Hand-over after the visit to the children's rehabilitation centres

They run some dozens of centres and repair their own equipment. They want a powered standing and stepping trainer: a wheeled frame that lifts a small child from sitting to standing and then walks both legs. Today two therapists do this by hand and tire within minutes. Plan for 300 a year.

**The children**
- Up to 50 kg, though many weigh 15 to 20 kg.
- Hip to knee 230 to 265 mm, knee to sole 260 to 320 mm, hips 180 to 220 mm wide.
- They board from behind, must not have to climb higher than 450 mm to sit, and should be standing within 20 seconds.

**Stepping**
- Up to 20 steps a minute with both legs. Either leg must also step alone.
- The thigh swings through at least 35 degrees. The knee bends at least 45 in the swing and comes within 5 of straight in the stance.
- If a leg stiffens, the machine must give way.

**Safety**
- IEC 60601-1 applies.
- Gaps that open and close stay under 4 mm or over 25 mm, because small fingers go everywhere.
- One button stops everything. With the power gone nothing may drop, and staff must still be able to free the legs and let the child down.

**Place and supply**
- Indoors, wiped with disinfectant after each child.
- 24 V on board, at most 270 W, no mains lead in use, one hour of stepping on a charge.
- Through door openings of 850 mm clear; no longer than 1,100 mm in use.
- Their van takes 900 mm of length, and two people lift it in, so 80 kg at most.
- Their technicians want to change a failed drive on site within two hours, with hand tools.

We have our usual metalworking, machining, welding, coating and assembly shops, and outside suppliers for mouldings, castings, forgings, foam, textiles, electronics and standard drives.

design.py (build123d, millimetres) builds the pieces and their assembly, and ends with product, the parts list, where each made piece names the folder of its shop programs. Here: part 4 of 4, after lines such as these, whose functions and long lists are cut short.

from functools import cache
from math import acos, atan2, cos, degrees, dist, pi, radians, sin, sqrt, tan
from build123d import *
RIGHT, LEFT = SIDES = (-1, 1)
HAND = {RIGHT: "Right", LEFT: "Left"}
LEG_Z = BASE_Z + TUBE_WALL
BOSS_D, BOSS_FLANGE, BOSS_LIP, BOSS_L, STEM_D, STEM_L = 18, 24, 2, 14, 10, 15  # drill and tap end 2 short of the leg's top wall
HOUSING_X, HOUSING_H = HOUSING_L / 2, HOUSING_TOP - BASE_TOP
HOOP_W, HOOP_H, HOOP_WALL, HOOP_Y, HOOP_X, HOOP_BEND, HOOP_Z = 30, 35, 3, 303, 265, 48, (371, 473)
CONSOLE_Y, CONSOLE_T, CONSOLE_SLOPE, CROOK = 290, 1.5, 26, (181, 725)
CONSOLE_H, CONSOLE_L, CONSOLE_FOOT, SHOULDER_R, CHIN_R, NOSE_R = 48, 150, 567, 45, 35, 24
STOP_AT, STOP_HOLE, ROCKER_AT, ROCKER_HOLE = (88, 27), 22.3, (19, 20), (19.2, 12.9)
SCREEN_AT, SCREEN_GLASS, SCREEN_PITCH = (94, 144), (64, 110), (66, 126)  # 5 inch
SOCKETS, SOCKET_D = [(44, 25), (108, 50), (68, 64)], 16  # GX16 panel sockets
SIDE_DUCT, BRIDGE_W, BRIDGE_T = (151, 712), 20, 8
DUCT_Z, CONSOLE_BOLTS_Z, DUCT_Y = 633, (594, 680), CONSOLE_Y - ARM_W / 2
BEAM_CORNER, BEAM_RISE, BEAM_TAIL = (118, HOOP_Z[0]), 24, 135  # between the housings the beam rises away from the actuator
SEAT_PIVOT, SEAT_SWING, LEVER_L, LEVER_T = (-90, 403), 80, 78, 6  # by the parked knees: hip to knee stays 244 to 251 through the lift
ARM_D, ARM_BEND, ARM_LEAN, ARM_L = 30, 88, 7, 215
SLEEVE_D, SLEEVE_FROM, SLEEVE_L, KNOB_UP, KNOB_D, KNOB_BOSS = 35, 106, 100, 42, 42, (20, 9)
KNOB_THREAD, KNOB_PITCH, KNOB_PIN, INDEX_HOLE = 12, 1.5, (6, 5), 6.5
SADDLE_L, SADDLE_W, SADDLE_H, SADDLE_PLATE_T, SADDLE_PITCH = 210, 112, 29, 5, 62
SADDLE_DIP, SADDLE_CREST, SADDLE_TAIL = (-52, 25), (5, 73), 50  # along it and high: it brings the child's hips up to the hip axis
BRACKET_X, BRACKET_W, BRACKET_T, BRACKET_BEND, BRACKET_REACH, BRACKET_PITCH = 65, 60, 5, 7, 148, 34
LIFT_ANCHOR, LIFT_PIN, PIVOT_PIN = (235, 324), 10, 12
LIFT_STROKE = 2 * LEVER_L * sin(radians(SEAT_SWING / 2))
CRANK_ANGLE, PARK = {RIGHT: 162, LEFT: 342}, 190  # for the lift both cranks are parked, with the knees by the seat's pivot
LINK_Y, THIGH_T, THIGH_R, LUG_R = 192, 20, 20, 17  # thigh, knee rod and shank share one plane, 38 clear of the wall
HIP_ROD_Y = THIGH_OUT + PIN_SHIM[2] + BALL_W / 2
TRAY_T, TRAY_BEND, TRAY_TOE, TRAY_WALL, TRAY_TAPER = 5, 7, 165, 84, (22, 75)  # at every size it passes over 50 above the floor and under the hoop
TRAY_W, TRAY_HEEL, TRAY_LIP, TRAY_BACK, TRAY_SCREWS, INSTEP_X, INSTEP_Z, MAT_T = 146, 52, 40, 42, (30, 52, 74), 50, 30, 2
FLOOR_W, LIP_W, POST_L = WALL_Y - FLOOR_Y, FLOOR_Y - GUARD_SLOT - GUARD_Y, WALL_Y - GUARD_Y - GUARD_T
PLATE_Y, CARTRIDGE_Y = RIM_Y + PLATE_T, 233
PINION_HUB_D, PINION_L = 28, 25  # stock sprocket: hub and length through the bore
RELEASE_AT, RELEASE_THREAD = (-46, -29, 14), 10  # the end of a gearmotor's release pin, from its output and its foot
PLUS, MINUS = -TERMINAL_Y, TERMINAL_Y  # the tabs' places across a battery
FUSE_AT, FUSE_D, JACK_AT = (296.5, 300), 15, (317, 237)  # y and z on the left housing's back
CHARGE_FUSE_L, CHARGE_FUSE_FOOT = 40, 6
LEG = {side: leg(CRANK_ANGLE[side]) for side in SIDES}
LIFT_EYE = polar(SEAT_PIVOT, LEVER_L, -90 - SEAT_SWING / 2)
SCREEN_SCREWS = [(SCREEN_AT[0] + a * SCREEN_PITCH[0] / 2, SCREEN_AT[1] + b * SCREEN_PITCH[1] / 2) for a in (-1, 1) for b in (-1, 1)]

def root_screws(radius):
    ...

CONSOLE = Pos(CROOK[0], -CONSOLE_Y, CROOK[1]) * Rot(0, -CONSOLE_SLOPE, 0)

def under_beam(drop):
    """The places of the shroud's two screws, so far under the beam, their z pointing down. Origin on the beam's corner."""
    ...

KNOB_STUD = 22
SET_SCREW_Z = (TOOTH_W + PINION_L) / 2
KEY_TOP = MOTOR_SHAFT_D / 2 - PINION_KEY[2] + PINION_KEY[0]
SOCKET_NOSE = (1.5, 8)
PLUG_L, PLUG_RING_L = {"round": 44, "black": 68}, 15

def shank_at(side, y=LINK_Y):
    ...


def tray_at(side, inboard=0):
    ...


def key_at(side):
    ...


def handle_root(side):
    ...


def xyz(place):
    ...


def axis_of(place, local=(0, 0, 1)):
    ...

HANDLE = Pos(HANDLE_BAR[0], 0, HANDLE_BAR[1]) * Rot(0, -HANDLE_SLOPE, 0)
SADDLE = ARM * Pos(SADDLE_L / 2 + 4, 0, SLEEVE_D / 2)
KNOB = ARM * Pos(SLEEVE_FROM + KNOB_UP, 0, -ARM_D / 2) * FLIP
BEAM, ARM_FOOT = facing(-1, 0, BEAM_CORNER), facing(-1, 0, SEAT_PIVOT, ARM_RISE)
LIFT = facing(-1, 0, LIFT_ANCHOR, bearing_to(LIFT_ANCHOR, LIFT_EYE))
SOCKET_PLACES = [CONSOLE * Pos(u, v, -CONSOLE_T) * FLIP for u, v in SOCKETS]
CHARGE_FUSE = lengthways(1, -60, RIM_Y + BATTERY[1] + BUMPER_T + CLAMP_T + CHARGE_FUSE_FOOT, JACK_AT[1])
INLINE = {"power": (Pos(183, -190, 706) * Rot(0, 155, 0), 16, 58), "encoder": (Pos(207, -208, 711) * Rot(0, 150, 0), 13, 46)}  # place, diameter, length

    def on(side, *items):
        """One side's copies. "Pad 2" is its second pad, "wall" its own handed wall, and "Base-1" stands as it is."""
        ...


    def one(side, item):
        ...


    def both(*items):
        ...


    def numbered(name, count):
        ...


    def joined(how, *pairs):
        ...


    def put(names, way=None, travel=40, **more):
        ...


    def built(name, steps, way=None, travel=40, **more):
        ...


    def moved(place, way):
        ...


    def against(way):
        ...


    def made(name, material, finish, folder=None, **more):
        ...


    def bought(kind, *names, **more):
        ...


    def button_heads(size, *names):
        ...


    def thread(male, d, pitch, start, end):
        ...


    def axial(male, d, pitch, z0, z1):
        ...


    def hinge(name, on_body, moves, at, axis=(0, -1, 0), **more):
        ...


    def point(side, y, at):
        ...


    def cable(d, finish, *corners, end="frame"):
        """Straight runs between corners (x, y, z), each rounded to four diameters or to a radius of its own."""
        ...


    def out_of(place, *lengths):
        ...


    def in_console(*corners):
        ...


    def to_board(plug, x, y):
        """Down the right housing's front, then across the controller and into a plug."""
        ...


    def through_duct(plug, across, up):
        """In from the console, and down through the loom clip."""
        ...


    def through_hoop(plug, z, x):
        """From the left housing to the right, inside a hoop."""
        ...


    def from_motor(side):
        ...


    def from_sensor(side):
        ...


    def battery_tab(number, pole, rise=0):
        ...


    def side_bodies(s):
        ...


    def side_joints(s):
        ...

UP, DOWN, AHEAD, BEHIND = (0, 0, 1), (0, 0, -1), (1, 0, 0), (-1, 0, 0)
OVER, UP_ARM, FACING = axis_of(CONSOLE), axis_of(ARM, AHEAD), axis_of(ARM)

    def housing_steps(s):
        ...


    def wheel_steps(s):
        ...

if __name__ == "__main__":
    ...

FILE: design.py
    def drive_steps(s):
        out, into = (0, s, 0), (0, -s, 0)
        cartridges = [step for i in (1, 2) for step in built(f"{HAND[s]} cartridge {i}", [
            put(on(s, f"Cartridge {i}")), put(on(s, f"Outer ring {2 * i - 1}", f"Inner ring {2 * i - 1}"), into),
            put(on(s, f"Bearing spacer {i}"), out), put(on(s, f"Outer ring {2 * i}", f"Inner ring {2 * i}"), out)], out, 20)]
        return [*built(f"{HAND[s]} drive", [
                    put(on(s, "Drive plate")), *cartridges, put(on(s, "Cartridge screw"), out, 60), put(on(s, "gearmotor", "motor shaft"), out), put(on(s, "Motor washer"), out, 70),
                    put(on(s, "Motor screw"), out, 70), put(on(s, "Pinion key"), AHEAD, 15), put(on(s, "Pinion"), out), put(on(s, "Pinion screw"), AHEAD, 15),
                    put(on(s, "Home sensor"), out), put(on(s, "Sensor nut"), out), put(on(s, "Lead clip"), out), put(on(s, "Lead clip screw"), out)],
                       path=[[0, 12 * s, 0], [10, 0, 0], [0, 100 * s, 0]]),
                put(on(s, "Plate screw"), into, 80), put(on(s, "Release rod"), BEHIND, 150), put(on(s, "Guard post", "Belt post"), into, 90), put(on(s, "Belt screw 1"), out),
                *built(f"{HAND[s]} crank", [put(on(s, "Crank arm")), put(on(s, "Crankshaft"), out), put(on(s, "Crank pin"), into)], into, 100),
                put(on(s, "Shim"), out), put(on(s, "Wheel key"), axis_of(key_at(s), AHEAD), 10), put(on(s, "Torque limiter", "Chain wheel"), out, 50),
                put(on(s, "End washer 1"), out), put(on(s, "End screw 1"), out)]

    def leg_steps(s):
        out, into = (0, s, 0), (0, -s, 0)
        shank = {name: axis_of(shank_at(s), way) for name, way in (("up", (0, 1, 0)), ("down", (0, -1, 0)), ("front", AHEAD), ("back", BEHIND))}
        right_end, left_end = (0, -1, 0), (0, 1, 0)
        with_eyes = lambda name, *eyes: [put(on(s, name)), *[put(on(s, f"Eye ring {i}", f"Eye ball {i}"), out) for i in eyes]]
        return [*built(f"{HAND[s]} thigh", [
                    put(on(s, "Thigh")), put(on(s, "Knee bush 1"), into), put(on(s, "Knee bush 2", "Hip shaft", "Pin shim"), out),
                    *built(f"{HAND[s]} hip rod", with_eyes("Hip rod", 1, 2), out, 20), put(on(s, "Rod pin"), out),
                    put(on(s, "End washer 3", "Pin washer 2"), into), put(on(s, "End screw 3", "Pin screw 2"), into)], into, 80),
                put(on(s, "End washer 2"), out), put(on(s, "End screw 2"), out), put(on(s, "Pin spacer 1"), into),
                *built(f"{HAND[s]} knee rod", with_eyes("Knee rod", 3, 4), into, 30), put(on(s, "Pin washer 1"), into), put(on(s, "Pin screw 1"), into),
                *built(f"{HAND[s]} shank", [
                    put(on(s, "Shank tube")), put(on(s, "Knee lever 1"), into), put(on(s, "Knee lever 2"), out), put(on(s, "Knee cuff"), into), put(on(s, "Size boss"), shank["back"]),
                    put(on(s, "Link plug"), shank["up"], 70), put(on(s, "Shank slider"), shank["down"], 70), put(on(s, "Size knob"), shank["back"]),
                    put(on(s, "Cuff liner"), shank["up"], 90), put(on(s, "Calf strap"), shank["back"]),
                    *built(f"{HAND[s]} tray", [put(on(s, "tray")), put(on(s, "Tread mat"), shank["up"]), put(on(s, "Instep strap"), shank["up"], 110)], out, 20),
                    put(on(s, "Tray screw"), out), put(on(s, "Strap washer 1 3"), right_end, 15), put(on(s, "Strap washer 2 4"), left_end, 15),
                    put(on(s, "Strap screw 1 3"), right_end, 15), put(on(s, "Strap screw 2 4"), left_end, 15)], path=[[0, 0, -45], [-500, 0, 0]]),
                put(on(s, "Pin spacer 2 3"), AHEAD), put(on(s, "Knee pin"), into, 45), put(on(s, "Knee clip"), shank["front"], 25),
                *built(f"{HAND[s]} guard", [put(on(s, "guard")), put(on(s, "Guard lip"), DOWN)], into, 75),
                put(on(s, "Guard screw 1 2"), into), put(on(s, "Guard screw 3"), BEHIND), put(on(s, "Guard screw 4"), AHEAD)]

    def bracket_steps(s):
        out, into = (0, s, 0), (0, -s, 0)
        return [*built(f"{HAND[s]} hip bracket", [put(on(s, "Hip bracket")), put(on(s, "Harness nut"), into), put(on(s, "Hip cushion"), into)], out, 70),
                put(on(s, "Bracket washer"), against(FACING)), put(on(s, "Bracket screw"), against(FACING))]

    def trim_steps(s):
        out, into = (0, s, 0), (0, -s, 0)
        pad = lambda i, screws: built(f"{HAND[s]} pad {i}", [put(on(s, f"Pad {i}")), put(on(s, f"Pad insert {i}"), DOWN)], UP, 20) + [put(on(s, screws), DOWN, 15)]
        return [*built(f"{HAND[s]} arm rest", [put(on(s, "shelf")), put(on(s, "Grip tube"), UP), put(on(s, "Foam grip"), UP, 120), *pad(2, "Arm pad screw")], into, 30),
                put(on(s, "Shelf screw"), into, 100), *pad(1, "Side pad screw"), put(on(s, "Calf tether", "Heel tether"), BEHIND), put(on(s, "Tether screw"), BEHIND)]

    PAINT, ZINC, BLACK, GREY, FOAM, PAD = "#c9c9c5 paint", "zinc steel", "black rubber", "#8c8c8c rubber", "#16161c rubber", "#4a4a4c rubber"
    S235, S355, DC01, C45, SHEET_ALU, ALU = "mild steel S235", "structural steel S355", "steel DC01", "steel C45", "aluminium 5052-H32", "aluminium 6061-T6"
    PAINTED_STEEL = ["Base", "Rear leg", "Leg cap", "Fork cheek", "Brace", "Housing floor", "Hoop doubler", "Side loop", "Right panel", "Left panel", "Right shelf",
                     "Left shelf", "Grip tube", "Handle", "Handle sleeve", "Beam", "Pivot cheek", "Lift cheek", "Seat arm", "Seat lever", "Saddle sleeve", "Saddle plate", "Base sleeve",
                     "Socket collar", "Right wall", "Left wall", "Right rim", "Left rim", "Caster boss", "Knob boss", "Shank tube", "Knee cuff", "Knee lever", "Loop doubler",
                     "Console doubler", "Console bridge", "Leg stop", "Kick plate", "Handle flange", "Guard floor"]
    PAINTED_SHEET = ["Fork cradle", "Fork clip", "Cover", "Console wall", "Console inner wall", "Console top", "Console front", "Console bottom"]
    CASTER, WHEEL = "hooded medical swivel caster 65 mm with foot brake, M10 x 15 stem", "rubber-tyred wheel 75 x 24 with axle sleeve"
    GEARMOTOR = "DC motor 24 V 100 W with self-locking worm gear 100:1, 30 rpm, freewheel release and Hall encoder"
    ACTUATOR = "linear actuator 24 V 80 W, 3000 N, 8 mm/s, stroke 100, self-locking, with braked quick release, limit switches, end-stop signal and Hall encoder"
    LIMITER = "friction torque limiter 5 to 16 N m, 65 x 41, bore 20 with keyway, with plate wheel 06B-1 of 39 teeth"
    BLACK_PLUG = "GX16 moulded cable plug, 8 poles, 5 A"
    PARKED, SEATED = {f"{HAND[s].lower()} crank": (PARK - CRANK_ANGLE[s]) % 360 for s in SIDES}, {"lift": -round(LIFT_STROKE)}
    FUSE_TIP, JACK_TIP, HOOP_RUN = (38 - HOUSING_X, *FUSE_AT), (13 - HOUSING_X, *JACK_AT), HOOP_Y - 3
    PAST_RIB = [[-13, 0, 0], [0, 0, 62], [0, -100, 0]]
    LIFT_INLET = [xyz(LIFT * Pos(x, 24, 30)) for x in (81, 51)]

    product = {
        "name": "Children's powered standing and stepping trainer",
        "yearly": 300,

        "pieces": {name: entry for group in [
            *[made(name, S235, PAINT) for name in PAINTED_STEEL],
            *[made(name, DC01, PAINT) for name in PAINTED_SHEET],
            made("Cover tab", S235, PAINT, "screw_tab"), made("Console tab", S235, PAINT, "screw_tab"), made("Size boss", S235, PAINT, "knob_boss"),
            *[made(name, S355, PAINT) for name in ("Crankshaft", "Crank arm", "Crank pin", "Rim rib", "Hoop", "Hoop spacer")],
            *[made(name, S235, ZINC) for name in ("Drive plate", "Hip rod", "Knee rod", "Pad insert", "Battery clamp")],
            made("Saddle insert", S235, ZINC, "pad_insert"),
            *[made(name, C45, ZINC) for name in ("Pivot pin", "Anchor pin", "Eye pin")],
            *[made(name, "stainless steel 303", "stainless steel") for name in ("Knee pin", "Rod pin", "Pin spacer")],
            made("Bearing spacer", S235, "blackened steel"), made("Hip shaft", C45, "blackened steel"),
            *[made(name, ALU, "aluminium") for name in ("Cartridge", "Thigh", "Shank slider", "Belt post")],
            *[made(name, SHEET_ALU, PAINT) for name in ("Right tray", "Left tray", "Right guard", "Left guard", "Guard lip", "Hip bracket")],
            *[made(name, "foam", PAD) for name in ("Pad", "Saddle pad")],
            bought("foam cuff liner 76 x 8 in a welded cover of coated fabric", "Cuff liner", material="foam", finish=PAD),
            bought("foam hip cushion 80 x 66 x 10 in a welded cover of coated fabric", "Hip cushion", material="foam", finish=PAD),
            made("Tread mat", "rubber", BLACK), made("Battery pad", "foam", BLACK),
            made("Lift shroud", "ABS", "#121218 plastic"), made("Controller", "FR4", "green plastic"),
            button_heads("M3x6", "Screen screw"), button_heads("M4x6", "Cover screw", "Console screw", "Lead clip screw", "Flange screw"),
            button_heads("M4x8", "Strap screw", "Board screw", "Shroud screw"), button_heads("M5x12", "Harness screw"), bought("ISO4762 M4x10", "Loom clip screw"),
            bought("ISO10511 M4", "Loom clip nut"),
            button_heads("M5x6", "Battery screw"), button_heads("M5x8", "Tether screw", "Side pad screw"), button_heads("M5x10", "Guard screw", "Arm pad screw", "Saddle screw"),
            button_heads("M6x8", "Plate screw"), button_heads("M6x12", "Shelf screw"), button_heads("M6x30", "Leg clamp screw"), button_heads("M8x20", "Belt screw"),
            button_heads("M6x16", "Pin screw", "Bracket screw", "Console bolt"), button_heads("M6x20", "Tray screw"), button_heads("M6x35", "Handle bolt"), button_heads("M6x65", "Fork bolt"),
            button_heads("M8x16", "End screw"), button_heads("M8x50", "Axle bolt"), bought("ISO4762 M6x12", "Motor screw", "Cartridge screw"),
            bought("ISO4026 M4x6", "Pinion screw"), bought("DIN1587 M6", "Fork nut"), bought("ISO7040 M8", "Axle nut"), bought("ISO7089 M8", "Belt washer"),
            bought("ISO4035 M8x1", "Sensor nut", "Jack nut"), bought("CLINCH M6", "Wall nut", "Ear nut"), bought("STANDOFF M4x10", "Board standoff"),
            bought("CLINCH M5", "Post nut", "Floor nut", "Tether nut", "Battery nut", "Harness nut"),
            bought("ISO7089 M6", "Motor washer"), bought("DIN6799 8", "Lift clip"), bought("DIN6799 9", "Pivot clip"), bought("DIN6799 12", "Knee clip"),
            bought("FOOT 10x3", "Battery bumper"), bought("BEARING 6204", "Outer ring", "Inner ring"), bought("JACK 5.5x2.1", "Charge jack"), bought("SWITCH rocker", "Main switch"),
            bought("hardened shaft-end washer 8.4 x 28 x 4", "End washer", material="steel", finish=ZINC), bought("large washer DIN 9021 4.3 x 12 x 1", "Strap washer", material="steel", finish=ZINC),
            bought("hexagon weld nut DIN 929 M6, unplated", "Collar nut", material="steel", finish=PAINT, threads=axial(False, 6, 1, 0, 5)),
            bought("shim ring DIN 988 20 x 28 x 1", "Shim", material="steel", finish="steel"), bought("shim ring DIN 988 15 x 21 x 2", "Pin shim", material="steel", finish="steel"),
            bought("large washer DIN 9021 6.4 x 18 x 1.6", "Bracket washer", material="steel", finish=ZINC), bought("large washer DIN 9021 5.3 x 15 x 1.2", "Harness washer", material="steel", finish=ZINC),
            bought("hardened washer DIN 6340 6.4 x 17 x 3", "Pin washer", material="steel", finish=ZINC), bought("parallel key DIN 6885 A 6 x 6 x 28", "Wheel key", material="steel", finish="steel"),
            bought("parallel key DIN 6885 A 4 x 4 x 22", "Pinion key", material="steel", finish="steel"),
            bought("flanged dry bush ISO 3547 12 x 14 x 7, PTFE-lined", "Seat bush", material="bronze", finish="bronze"),
            bought("flanged sintered bronze bush ISO 2795 15 x 19 x 10, oil-filled", "Knee bush", material="bronze", finish="bronze"),
            bought("spherical plain bearing GE15C, 15 x 26 x 12, PTFE-lined", "Eye ring", "Eye ball", material="steel", finish="steel"),
            bought("eye bolt M4 x 130, eye 20", "Release rod", material="steel", finish=ZINC, threads=axial(True, 4, 0.7, 20, 0)),
            bought("insulating boot for a 6.3 mm battery tab", "Terminal boot", material="PVC", finish="black plastic"),
            bought("hexagon spacer M5 x 70, male and female", "Guard post", material="aluminium", finish="aluminium", threads=axial(True, 5, 0.8, 0, -8) + axial(False, 5, 0.8, POST_L, POST_L - 12)),
            bought("ribbed tube plug 30 x 25", "Link plug", material="LDPE", finish="black plastic"), bought("ribbed tube plug 30 x 30", "Arm plug", material="LDPE", finish="black plastic"),
            bought("ribbed tube plug 45 x 30", "Beam plug", material="LDPE", finish="black plastic"), bought("ribbed tube plug 25 round", "Handle plug", material="rubber", finish=BLACK),
            bought("rubber grommet 21 x 26", "Grommet", material="rubber", finish=BLACK), bought("rubber grommet 17 x 20", "Hoop grommet", material="rubber", finish=BLACK),
            bought("cable P-clip 12 mm", "Lead clip", material="PA6", finish="black plastic"), bought("cable P-clip 20 mm", "Loom clip", material="PA6", finish="black plastic"),
            bought("pull-and-screw index knob 42, steel M12 x 1.5 stud, sprung 6 mm pin", "Star knob", "Size knob", material="PA6", finish="black plastic", grams=50,
                   threads=axial(True, KNOB_THREAD, KNOB_PITCH, KNOB_STUD - 6, 0)),
            bought(CASTER, "Caster stem", material="steel", finish="chrome", grams=50, threads=axial(True, STEM_D, 1.5, LEG_Z - BOSS_LIP, LEG_Z - BOSS_LIP + STEM_L)),
            bought(CASTER, "Caster hood", material="PA6", finish="#c4c4c0 plastic", grams=90), bought(CASTER, "Caster pedal", material="PA6", finish="#303034 plastic", grams=5),
            bought(CASTER, "Caster axle", material="steel", finish="#38383c plastic", grams=25), bought(CASTER, "Caster wheel", material="TPU", finish="#262834 plastic", grams=70),
            bought(CASTER, "Caster rivet", material="steel", finish="#38383c plastic", grams=5),
            bought(WHEEL, "Tyre", material="rubber", finish=BLACK, grams=60), bought(WHEEL, "Wheel hub", material="PA6", finish="#c4c4c0 plastic", grams=50),
            bought(WHEEL, "Wheel sleeve", material="steel", finish=ZINC, grams=25),
            bought("closed-end foam grip 33 x 107 for 25 tube", "Foam grip", material="foam", finish=FOAM, grams=12),
            bought("foam grip tube 33 x 25, 700 long", "Handle foam", material="foam", finish=FOAM, grams=60),
            *[bought(f"{GEARMOTOR}, {HAND[s].lower()}-hand", f"{HAND[s]} gearmotor", material="steel", finish="#2a2a2c paint", grams=2100,
                     threads=[thread(False, 4, 0.7, *[(RELEASE_AT[0] + depth, -s * RELEASE_AT[1], RELEASE_AT[2]) for depth in (0, RELEASE_THREAD)])]) for s in SIDES],
            *[bought(f"{GEARMOTOR}, {hand.lower()}-hand", f"{hand} motor shaft", material="steel", finish="steel", grams=55) for hand in HAND.values()],
            bought("sprocket 06B-1, 13 teeth, hub 28, 25 long, bore 12 with keyway", "Pinion", material="steel", finish="blackened steel",
                   threads=[thread(False, 4, 0.7, (PINION_HUB_D / 2, 0, SET_SCREW_Z), (KEY_TOP + 0.3, 0, SET_SCREW_Z))]),
            bought(LIMITER, "Torque limiter", "Chain wheel", material="steel", finish="blackened steel"),
            bought("roller chain 06B-1, 68 links", "Chain", material="steel", finish="steel", grams=265),
            bought("inductive sensor M8 x 30, range 2 mm, 24 V, NPN", "Home sensor", material="brass", finish="nickel", grams=15, threads=axial(True, 8, 1, 26, 0)),
            bought(ACTUATOR, "Actuator", material="PA6", finish="#121218 plastic", grams=1500), bought(ACTUATOR, "Lift rod", material="aluminium", finish="#121218 paint", grams=250),
            bought("sealed lead battery 12 V 7 Ah, 151 x 65 x 94", "Battery", material="ABS", finish="black plastic", grams=2100),
            bought("panel fuse holder with 6.3 x 32 fuse, 20 A", "Fuse holder", material="bakelite", finish="black plastic", grams=15, threads=axial(True, FUSE_D, 1, 0, -10)),
            bought("in-line fuse holder on a self-adhesive foot, with 5 x 20 fuse, 3 A", "Charge fuse", material="PA6", finish="black plastic", grams=6),
            bought("panel nut M15 x 1", "Fuse nut", material="brass", finish="nickel", threads=axial(False, FUSE_D, 1, 0, 3)),
            bought("5 inch serial touch screen, 5 V 2 W", "Screen", material="glass", finish="#10141c plastic", grams=150,
                   threads=[thread(False, 3, 0.5, (u - SCREEN_AT[0], v - SCREEN_AT[1], 0), (u - SCREEN_AT[0], v - SCREEN_AT[1], -7)) for u, v in SCREEN_SCREWS]),
            bought("latching emergency stop button 22 mm, normally closed, 24 V 3 A", "Stop button", material="PC", finish="#8e1428 plastic", grams=25, threads=axial(True, 22, 1, 0, -12)),
            bought("panel nut M22 x 1", "Stop button nut", material="PA6", finish="black plastic", threads=axial(False, 22, 1, 0, 4)),
            bought("GX16 panel socket, 8 poles, 5 A", "Socket", material="zinc", finish="nickel", grams=10, threads=axial(True, SOCKET_D, 1, 0, -7) + axial(True, SOCKET_D, 1, *SOCKET_NOSE)),
            bought("panel nut M16 x 1", "Socket nut", material="brass", finish="nickel", threads=axial(False, SOCKET_D, 1, 0, 3)),
            bought("GX16 cable plug, 8 poles, 5 A", "Round plug", material="zinc", finish="nickel", grams=20, threads=axial(False, SOCKET_D, 1, SOCKET_NOSE[0] + 1, SOCKET_NOSE[1])),
            bought(BLACK_PLUG, "Black plug", material="PVC", finish="#101014 plastic", grams=18),
            bought(BLACK_PLUG, "Plug ring", material="zinc", finish="nickel", grams=7, threads=axial(False, SOCKET_D, 1, SOCKET_NOSE[0] + 1, SOCKET_NOSE[1])),
            bought("keyed in-line cable plug pair, 2 poles, 10 A", "Lift power plug", material="PVC", finish="#7c7c7c plastic", grams=15),
            bought("keyed in-line cable plug pair, 5 poles, 2 A", "Lift encoder plug", material="PVC", finish="#8c8c8c plastic", grams=10),
            bought("coated webbing strap 38 mm with buckle, 260 long", "Calf strap", material="webbing", finish="black fabric", grams=30),
            bought("coated webbing strap 38 mm with buckle, 320 long", "Instep strap", material="webbing", finish="black fabric", grams=35),
            bought("padded waist belt 50 mm of coated webbing and fabric, with buckle", "Waist belt", material="webbing", finish="black fabric", grams=180),
            bought("padded back strap 50 mm of coated webbing and fabric, with two cam buckles, 450 to 1100 long, for 50 kg", "Back strap", material="webbing", finish="black fabric", grams=200),
            bought("child's pelvic harness of coated webbing and fabric, 50 mm belt with buckle and two padded thigh loops, for 50 kg", "Harness", material="webbing", finish="black fabric", grams=220),
            bought("coated webbing loop 25 mm with cam buckle, long", "Calf tether", material="webbing", finish="black fabric", grams=25),
            bought("coated webbing loop 25 mm with cam buckle, short", "Heel tether", material="webbing", finish="black fabric", grams=20),
        ] for name, entry in group.items()},
        "bodies": {"frame": ["Base-1"], **side_bodies(RIGHT), **side_bodies(LEFT),
                   "seat arm": ["Seat arm-1", "Arm plug-1", "Arm plug-2", "Eye pin-1", "Lift clip-2", *both("Seat lever", "Seat bush")],
                   "saddle": ["Saddle sleeve-1", "Knob boss-1", "Saddle plate-1", "Saddle pad-1", "Harness-1",
                              *both("Saddle insert", "Saddle screw", "Ear nut", "Hip bracket", "Bracket washer", "Bracket screw", "Hip cushion", "Harness nut", "Harness washer", "Harness screw")],
                   "saddle knob": ["Star knob-1"], "actuator": ["Actuator-1"], "lift rod": ["Lift rod-1"]},
        "joins": [
            # MIG on tube and plate, TIG on the housings, the guards, the console and the cranks, whose seats and journals are masked from the powder
            *joined("weld", ("Base sleeve", "Base-1"), ("Socket collar", "Base-1"), ("Collar nut", "Socket collar"), ("Brace", "Base-1"), ("Brace", "rim"),
                    ("Housing floor", "Base-1"), ("rim", "Base-1"), ("rim", "wall"), ("Housing floor", "wall"),
                    ("Housing floor", "rim"), ("Hoop doubler", "rim"), ("Hoop doubler", "wall"), ("Cover tab", "rim"), ("Side loop", "rim"), ("panel", "wall"), ("Hoop-1", "rim"),
                    ("Hoop-2", "rim"), ("Pivot cheek", "Beam-1"), ("Lift cheek", "Beam-1"), ("Lift cheek", "Hoop-1"), ("Fork cheek", "Fork cradle"), ("Leg cap", "Rear leg"),
                    ("Caster boss", "Rear leg"), ("Grip tube", "shelf"), ("Handle sleeve", "Handle-1"), ("Seat lever", "Seat arm-1"), ("Loop doubler", "rim"), ("Loop doubler", "wall"),
                    ("Rim rib", "rim"), ("Rim rib", "Hoop doubler"), ("Rim rib", "Brace"), ("Leg stop", "Base-1"), ("Guard floor", "wall"), ("Guard lip", "guard"),
                    ("Crankshaft", "Crank arm"), ("Crank pin", "Crank arm"), ("Knee lever", "Shank tube"), ("Size boss", "Shank tube"), ("Knee cuff", "Knee lever 1")),
            *[[a, b, "weld"] for a, b in [("Hoop spacer-1", "Hoop-1"), ("Hoop spacer-1", "Hoop-2"), ("Beam-1", "Hoop-1"), ("Knob boss-1", "Saddle sleeve-1"), ("Saddle plate-1", "Saddle sleeve-1"),
                                          ("Console top-1", "Console wall-1"), ("Console front-1", "Console wall-1"), ("Console inner wall-1", "Console top-1"),
                                          ("Console inner wall-1", "Console front-1"), ("Console inner wall-1", "Console wall-1"), ("Console tab-5", "Console inner wall-1"),
                                          ("Console doubler-1", "Right rim-1"), ("Console doubler-1", "Right wall-1"), ("Kick plate-1", "Base-1"), ("Kick plate-1", "Right rim-1"),
                                          *[(bridge, sheet) for bridge in numbered("Console bridge", 2) for sheet in ("Console top-1", "Console wall-1")],
                                          *[(tab, "Console wall-1") for tab in numbered("Console tab", 4)]]],
            *joined("press", ("Inner ring 1 2", "Crankshaft"), ("Inner ring 3 4", "Hip shaft"),
                    ("Wall nut", "wall"), ("Post nut", "wall"), ("Tether nut", "rim"), ("Handle plug", "Handle-1"), ("Outer ring 1 2", "Cartridge 1"), ("Outer ring 3 4", "Cartridge 2"),
                    ("Eye ring 1 2", "Hip rod"), ("Eye ring 3 4", "Knee rod"), ("Knee bush", "Thigh"), ("Seat bush", "Seat lever"), ("Link plug", "Shank tube"), ("Foam grip", "Grip tube"),
                    ("Ear nut", "Saddle plate-1"), ("Harness nut", "Hip bracket"), ("Floor nut", "Guard floor"), ("Crankshaft", "Crank arm"), ("Crank pin", "Crank arm")),
            *[[boot, f"Battery-{i // 2 + 1}", "press"] for i, boot in enumerate(numbered("Terminal boot", 4))],
            *[[post, "Right wall-1", "press"] for post in numbered("Board standoff", 6)],
            *[[nut, "Left wall-1", "press"] for nut in numbered("Battery nut", 2)],
            *[[plug, "Seat arm-1", "press"] for plug in numbered("Arm plug", 2)], ["Beam plug-1", "Beam-1", "press"], ["Handle foam-1", "Handle-1", "press"],
            *joined("glue", ("Pad insert 1", "Pad 1"), ("Pad insert 2", "Pad 2"), ("Saddle insert", "Saddle pad-1"), ("Hip cushion", "Hip bracket"), ("Cuff liner", "Knee cuff"),
                    ("Tread mat", "tray"), ("Hip shaft", "Thigh")),
            *[[piece, "Battery clamp-1", "glue"] for piece in ["Battery pad-1", "Charge fuse-1", *numbered("Battery bumper", 4)]],
            *joined("glue", ("End screw 1", "Crankshaft"), ("End screw 2 3", "Hip shaft"), ("Pin screw 1", "Crank pin"), ("Pin screw 2", "Rod pin"), ("Release rod", "gearmotor")),
            *joined("snap", ("Knee clip 1", "Knee pin 1"), ("Knee clip 2", "Knee pin 2"), ("Hoop grommet", "rim")),
            *[[a, b, "snap"] for a, b in [("Pivot clip-1", "Pivot pin-1"), ("Lift clip-1", "Anchor pin-1"), ("Lift clip-2", "Eye pin-1"), ("Main switch-1", "Console top-1"),
                                          ("Grommet-1", "Right rim-1"), ("Grommet-2", "Console front-1"), ("Grommet-3", "Console inner wall-1")]],
        ],
        "joints": [
            *side_joints(RIGHT), *side_joints(LEFT),
            hinge("actuator", "frame", "actuator", point(0, 0, LIFT_ANCHOR)),
            {"name": "lift", "type": "slide", "on": "actuator", "moves": "lift rod", "at": point(0, 0, LIFT_EYE), "axis": axis_of(LIFT, AHEAD), "range": [SEATED["lift"], 0], "after": PARKED},
            hinge("seat", "frame", "seat arm", point(0, 0, SEAT_PIVOT)),  # no range of its own: the rod's stroke swings it through 80 degrees
            # The saddle locks at four holes, 15 apart; the rest of its range is its way off the lowered arm
            {"name": "saddle", "type": "slide", "on": "seat arm", "moves": "saddle", "at": xyz(KNOB), "axis": UP_ARM, "range": [0, ARM_L - SLEEVE_FROM + 5], "comes_out": True,
             "after": {**PARKED, **SEATED, "saddle knob": 1440}, "holds_by": ["Star knob-1", "Seat arm-1"]},
            {"name": "saddle knob", "type": "screw", "on": "saddle", "moves": "saddle knob", "at": xyz(KNOB), "axis": axis_of(KNOB), "pitch": KNOB_PITCH, "range": [0, 3960], "comes_out": True},
        ],
        "stops": [{"joint": f"{HAND[s].lower()} rear leg", "at": 0, "between": on(s, "Rear leg", "Leg stop")} for s in SIDES],
        "loops": [*[{"between": [f"{HAND[s].lower()} {rod}", f"{HAND[s].lower()} {link}"], "at": point(s, y, LEG[s][pin]), "axis": [0, -1, 0]}
                    for s in SIDES for rod, link, pin, y in (("hip rod", "thigh", "lug", HIP_ROD_Y), ("knee rod", "shank", "lever", LINK_Y))],
                  {"between": ["lift rod", "seat arm"], "at": point(0, 0, LIFT_EYE), "axis": [0, -1, 0]}],
        "couples": [{"follows": f"{HAND[s].lower()} motor", "drive": f"{HAND[s].lower()} crank", "between": on(s, "Pinion", "Chain wheel"), "belt": one(s, "Chain")} for s in SIDES],
        # 100 W at 3,000 rpm, through 100:1 at 45% and the 3:1 chain, gives 10 rpm, and 7.7 N m for each ampere. The limiter passes 16 N m at most, for the heaviest child.
        # Within its range it is set to 0.4 N m for each kg of the child: 6 to 8 N m for one of 15 to 20 kg, which is 14 to 18 at hip or knee in mid-swing.
        # Should it seize, a comparator drops the relay at 2.5 A, or 19 N m; another does so when the lift pushes with 3,000 N or pulls with 1,300.
        # Against spasms the controller learns each child's current over a stride, and stops and backs off when it departs by a set amount, from 2 N m up.
        # For a smaller range of motion it rocks the crank over part of a turn.
        "drives": [*[{"joint": f"{HAND[s].lower()} crank", "by": on(s, "gearmotor", "motor shaft"), "rated": 16, "peak": 16, "speed": 60} for s in SIDES],
                   {"joint": "lift", "by": ["Actuator-1", "Lift rod-1"], "rated": 3000, "peak": 3000, "speed": 8}],
        "tools": [*[{"on": one(s, "tray"), "at": xyz(tray_at(s, TRAY_W / 2) * Pos((TRAY_TOE - TRAY_HEEL) / 2, 0, TRAY_T)), "payload_kg": 25} for s in SIDES],
                  {"on": "Saddle pad-1", "at": xyz(SADDLE * Pos(BRACKET_X, 0, SADDLE_PLATE_T + SADDLE_TAIL)), "payload_kg": 50}],
        # Rails. Battery, 24 V: two 12 V 7 Ah batteries in series, 20 A fuse, red and black wire through the lower hoop to J1; the charge jack has its own 3 A fuse, behind that one.
        #   Switched, 24 V 0.5 A: from F1 through the main switch (J10, thick round plug); feeds the converter, the home sensors and the stop loop.
        #   Motor, 24 V 20 A: through relay K1, whose coil and precharge resistor are fed through the stop button (J9, thin round plug).
        #   Logic, 5 V 1 A: converter U2; feeds microcontroller U1, current amplifiers U3 to U5, overload trips U6 and U7, encoders and screen.
        # Right gearmotor and its encoder: bridge Q1 to Q6, J2, six-core lead in the right housing. Left gearmotor and encoder: Q7 to Q12, J3, six-core lead through the upper hoop.
        # Actuator: Q13 to Q18, J4, black lead with the large grey plug; its encoder and end-stop signal: J5, grey lead with the small one. Screen: J8, black plug.
        # The console's three plugs share no pin: main switch 1 and 2, stop button 3 and 4, screen 5 to 8. In a wrong socket a plug meets open pins.
        # Home sensors: J6 and J7. Without the software, the lift's bridge is held off unless both see their cranks parked, and the legs' bridges unless the seat is fully up.
        "cables": [
            cable(7, BLACK, *from_motor(RIGHT), *to_board("right motor", 100, -PLATE_Y - 28)),
            cable(7, BLACK, *from_motor(LEFT), *through_hoop("left motor", HOOP_Z[1] - 2.5, 98)),
            cable(4, GREY, *from_sensor(RIGHT), *to_board("right home", 106, -PLATE_Y - 32)),
            cable(4, GREY, *from_sensor(LEFT), *through_hoop("left home", HOOP_Z[1] + 4, 104)),
            cable(3.5, "red rubber", battery_tab(1, PLUS), (*battery_tab(1, PLUS)[:2], FUSE_AT[1] - 6)),
            cable(3.5, "red rubber", FUSE_TIP, (70, *FUSE_AT), *through_hoop("battery", HOOP_Z[0] - 3, 92)),
            cable(3.5, BLACK, battery_tab(1, MINUS), battery_tab(1, MINUS, 22), battery_tab(2, PLUS, 22), battery_tab(2, PLUS)),
            cable(3.5, BLACK, battery_tab(2, MINUS), battery_tab(2, MINUS, 40), (104, HOOP_RUN + 6, 340), *through_hoop("battery", HOOP_Z[0] + 3, 104)),
            cable(2, "red rubber", JACK_TIP, *out_of(CHARGE_FUSE, -CHARGE_FUSE_L / 2)),
            cable(2, "red rubber", *out_of(CHARGE_FUSE, CHARGE_FUSE_L / 2, 35), (-25, JACK_AT[0], FUSE_AT[1]), (-55, *FUSE_AT), FUSE_TIP),
            cable(2, BLACK, JACK_TIP, (-95, *JACK_AT), (-95, JACK_AT[0], 286), battery_tab(2, MINUS, 28), battery_tab(2, MINUS)),
            cable(7, BLACK, *out_of(SOCKET_PLACES[0], PLUG_L["round"]), (*out_of(SOCKET_PLACES[0], 78)[0], 60), (250, -267, 612, 30), (205, -269, DUCT_Z + 1, 40), *through_duct("main switch", -4, 1)),
            cable(5, BLACK, *out_of(SOCKET_PLACES[1], PLUG_L["round"]), (*out_of(SOCKET_PLACES[1], 68)[0], 50), (280, -248, 630, 55), (228, -256, 618, 50), (196, -263, DUCT_Z + 6, 25),
                  *through_duct("stop", 2, 6)),
            cable(7, BLACK, *out_of(SOCKET_PLACES[2], PLUG_L["black"]), (*out_of(SOCKET_PLACES[2], 98)[0], 60), (280, -238, 590, 38), (226, -252, 592, 45), (202, -263, DUCT_Z - 5, 24),
                  *through_duct("screen", 2, -5)),
            cable(5, GREY, *out_of(INLINE["power"][0], INLINE["power"][2] / 2, -24), (SIDE_DUCT[0], -215, SIDE_DUCT[1]), (SIDE_DUCT[0], -DUCT_Y - 4, SIDE_DUCT[1]), (SIDE_DUCT[0], -DUCT_Y - 4, DUCT_Z + 6),
                  *through_duct("lift motor", -4, 6)),
            cable(3.5, BLACK, *out_of(INLINE["encoder"][0], INLINE["encoder"][2] / 2), (*out_of(INLINE["encoder"][0], 62)[0], 25), (226, -235, DUCT_Z + 1, 25), (200, -DUCT_Y + 6, DUCT_Z + 1),
                  *through_duct("lift encoder", 6, 1)),
            cable(5, BLACK, *out_of(INLINE["power"][0], INLINE["power"][2] / 2, 80), (182, -130, 610, 40), (164, -70, 450, 60), (150, -60, 380), (196, -60, 385), (190, -52, 450), (150, -48, 440),
                  (LIFT_INLET[0][0], -58, LIFT_INLET[0][2]), LIFT_INLET[0], end="actuator"),
            cable(4, GREY, *out_of(INLINE["encoder"][0], INLINE["encoder"][2] / 2, -22), (178, -165, 735), (236, -110, 660, 60), (248, -90, 530, 150), (228, -70, 400, 60), (LIFT_INLET[1][0], -60, LIFT_INLET[1][2]),
                  LIFT_INLET[1], end="actuator"),
            cable(3, BLACK, *in_console((*SOCKETS[0], 9.5), (*SOCKETS[0], 20), (ROCKER_AT[0], ROCKER_AT[1], 20), (*ROCKER_AT, CONSOLE_H - 17))),
            cable(3, BLACK, *in_console((*SOCKETS[1], 9.5), (*SOCKETS[1], 26), (STOP_AT[0] + 6.5, STOP_AT[1] + 7.5, 26))),
            cable(3, BLACK, *in_console((*SOCKETS[2], 9.5), (*SOCKETS[2], 22), (SCREEN_AT[0], 100, 22), (SCREEN_AT[0], 100, CONSOLE_H - CONSOLE_T - 12))),
        ],
        "order": [
            put("Base-1"), *[put(on(s, "Base sleeve"), (0, s, 0), 60) for s in SIDES], put(both("Leg stop"), DOWN, 20),
            *housing_steps(RIGHT), *housing_steps(LEFT), put("Kick plate-1", (0, 1, 0)),
            *built("hoops", [put("Hoop-1"), put("Beam-1", BEHIND), *[put(on(s, "Pivot cheek", "Lift cheek"), (0, s, 0)) for s in SIDES], put("Hoop spacer-1", UP), put("Hoop-2", UP)], AHEAD, 60),
            put("Beam plug-1", axis_of(BEAM * Rot(0, 0, -BEAM_RISE), BEHIND), 90), put("Lift shroud-1", DOWN),
            *[put(screw, axis_of(BEAM * place)) for screw, place in zip(numbered("Shroud screw", 2), under_beam(0))],
            *wheel_steps(RIGHT), *wheel_steps(LEFT),
            put(["Grommet-1", *both("Hoop grommet")], BEHIND, 20),
            *built("console", [
                put("Console top-1"), put("Console wall-1", against(OVER), 60), put(numbered("Console bridge", 2), AHEAD, 15), put("Console front-1", AHEAD, 20),
                put("Console inner wall-1", against(OVER), 60), put(numbered("Console tab", 5), against(OVER)),
                put("Screen-1", path=[moved(CONSOLE, way) for way in ((0, 0, -10), (-6, -41, 0), (0, 0, -60))]), put(numbered("Screen screw", 4), OVER),
                put(["Stop button-1", "Main switch-1"], OVER), put("Stop button nut-1", against(OVER), 60), put("Grommet-2", AHEAD, 20), put("Grommet-3", (0, 1, 0), 20),
                *built("console bottom", [put("Console bottom-1"), put(numbered("Socket", 3), against(OVER)), put(numbered("Socket nut", 3), OVER)], against(OVER), 30),
                put(numbered("Console screw", 5), against(OVER), 15)], AHEAD, 40),
            put(numbered("Console bolt", 2), BEHIND, 20), put(numbered("Round plug", 2), against(OVER), 20), put(["Black plug-1", "Plug ring-1"], against(OVER), 20),
            *drive_steps(RIGHT), *drive_steps(LEFT), put("Loom clip-1", path=PAST_RIB), put("Loom clip screw-1", AHEAD, 20), put("Loom clip nut-1", path=PAST_RIB),
            *[put(on(s, "Chain"), in_place="wound") for s in SIDES],  # laid on open and closed with its spring link
            *built("seat arm", [put("Seat arm-1"), *[put(on(s, name), (0, s, 0)) for name in ("Seat lever", "Seat bush") for s in SIDES], put("Arm plug-1", UP_ARM), put("Arm plug-2", axis_of(ARM_FOOT, AHEAD))],
                   BEHIND, 60),
            put("Pivot pin-1", (0, -1, 0), 70), put("Pivot clip-1", UP, 25), put(["Actuator-1", "Lift rod-1"], DOWN, 60), put(["Anchor pin-1", "Eye pin-1"], (0, -1, 0), 70),
            put("Lift clip-1", None, path=[[0, 0, 14], [0, 20, 14]]), put("Lift clip-2", UP, 20),
            *leg_steps(RIGHT), *leg_steps(LEFT),
            *built("saddle", [put("Saddle sleeve-1"), put("Knob boss-1", against(FACING)), put("Saddle plate-1", FACING), put(both("Ear nut"), FACING),
                              *built("saddle pad", [put("Saddle pad-1"), put(both("Saddle insert"), against(FACING))], FACING, 20), put(both("Saddle screw"), against(FACING)),
                              *bracket_steps(RIGHT), *bracket_steps(LEFT), put("Harness-1", FACING, 80),
                              *[put(on(s, name), (0, s, 0)) for name in ("Harness washer", "Harness screw") for s in SIDES]], UP_ARM, 130),
            put("Star knob-1", against(FACING)),
            put("Waist belt-1", UP, 200), put("Back strap-1", UP, 200), *[put(on(s, name), (0, -s, 0)) for name in ("Belt washer", "Belt screw 2") for s in SIDES],
            put("Controller-1", (0, -1, 0), 100), put(numbered("Board screw", 6), (0, -1, 0)),
            put("Battery-1", (0, 1, 0), 100), put("Battery-2", (0, 1, 0), 100), put(["Terminal boot-1", "Terminal boot-2"], BEHIND, 8), put(["Terminal boot-3", "Terminal boot-4"], AHEAD, 8),
            *built("battery clamp", [put("Battery clamp-1"), put(["Battery pad-1", "Battery bumper-1", "Battery bumper-3"], (0, -1, 0), 80),
                                     put(["Battery bumper-2", "Battery bumper-4"], DOWN, 30)], (0, 1, 0), 100), put(numbered("Battery screw", 2), (0, 1, 0)),
            put("Fuse holder-1", BEHIND, 50), put("Fuse nut-1", AHEAD, 40), put("Charge jack-1", BEHIND), put("Jack nut-1", AHEAD, 16), put("Charge fuse-1", (0, 1, 0)),
            *built("handle", [put("Handle-1"), *[put(on(s, "Handle sleeve"), (0, s, 0)) for s in SIDES], put("Handle foam-1", along="Handle-1"),
                              put(both("Handle flange"), axis_of(HANDLE, BEHIND), 100), put(both("Handle plug"), axis_of(HANDLE, BEHIND))], UP, 120),
            *[put(on(s, "Handle bolt"), (0, -s, 0), 50) for s in SIDES],
            *[put(screw, axis_of(handle_root(s) * place), 15) for s in SIDES for screw, place in zip(on(s, "Flange screw"), root_screws(0))],
            *trim_steps(RIGHT), *trim_steps(LEFT),
            put(["Lift power plug-1", "Lift encoder plug-1"], DOWN, 40),
            *[put(on(s, name), (0, s, 0)) for name in ("Cover", "Cover screw") for s in SIDES],
        ],
        "show": [{"move": PARKED, "seconds": 0.7}, {"move": SEATED, "seconds": 1}, {"move": {"lift": 0}, "seconds": 1.3},
                 {"move": {"right crank": PARKED["left crank"]}, "seconds": 0.8}, {"move": {"right crank": 720, "left crank": 720}, "seconds": 3.2, "steady": True}],
        "carries": [{"on": ["Saddle pad-1"], "newtons": 500}, {"on": both("Tread mat"), "newtons": 500}, {"on": both("Hip bracket"), "newtons": 500}],
        "spec": {"grams": 63500, "volts": 24, "watts": 270},
    }
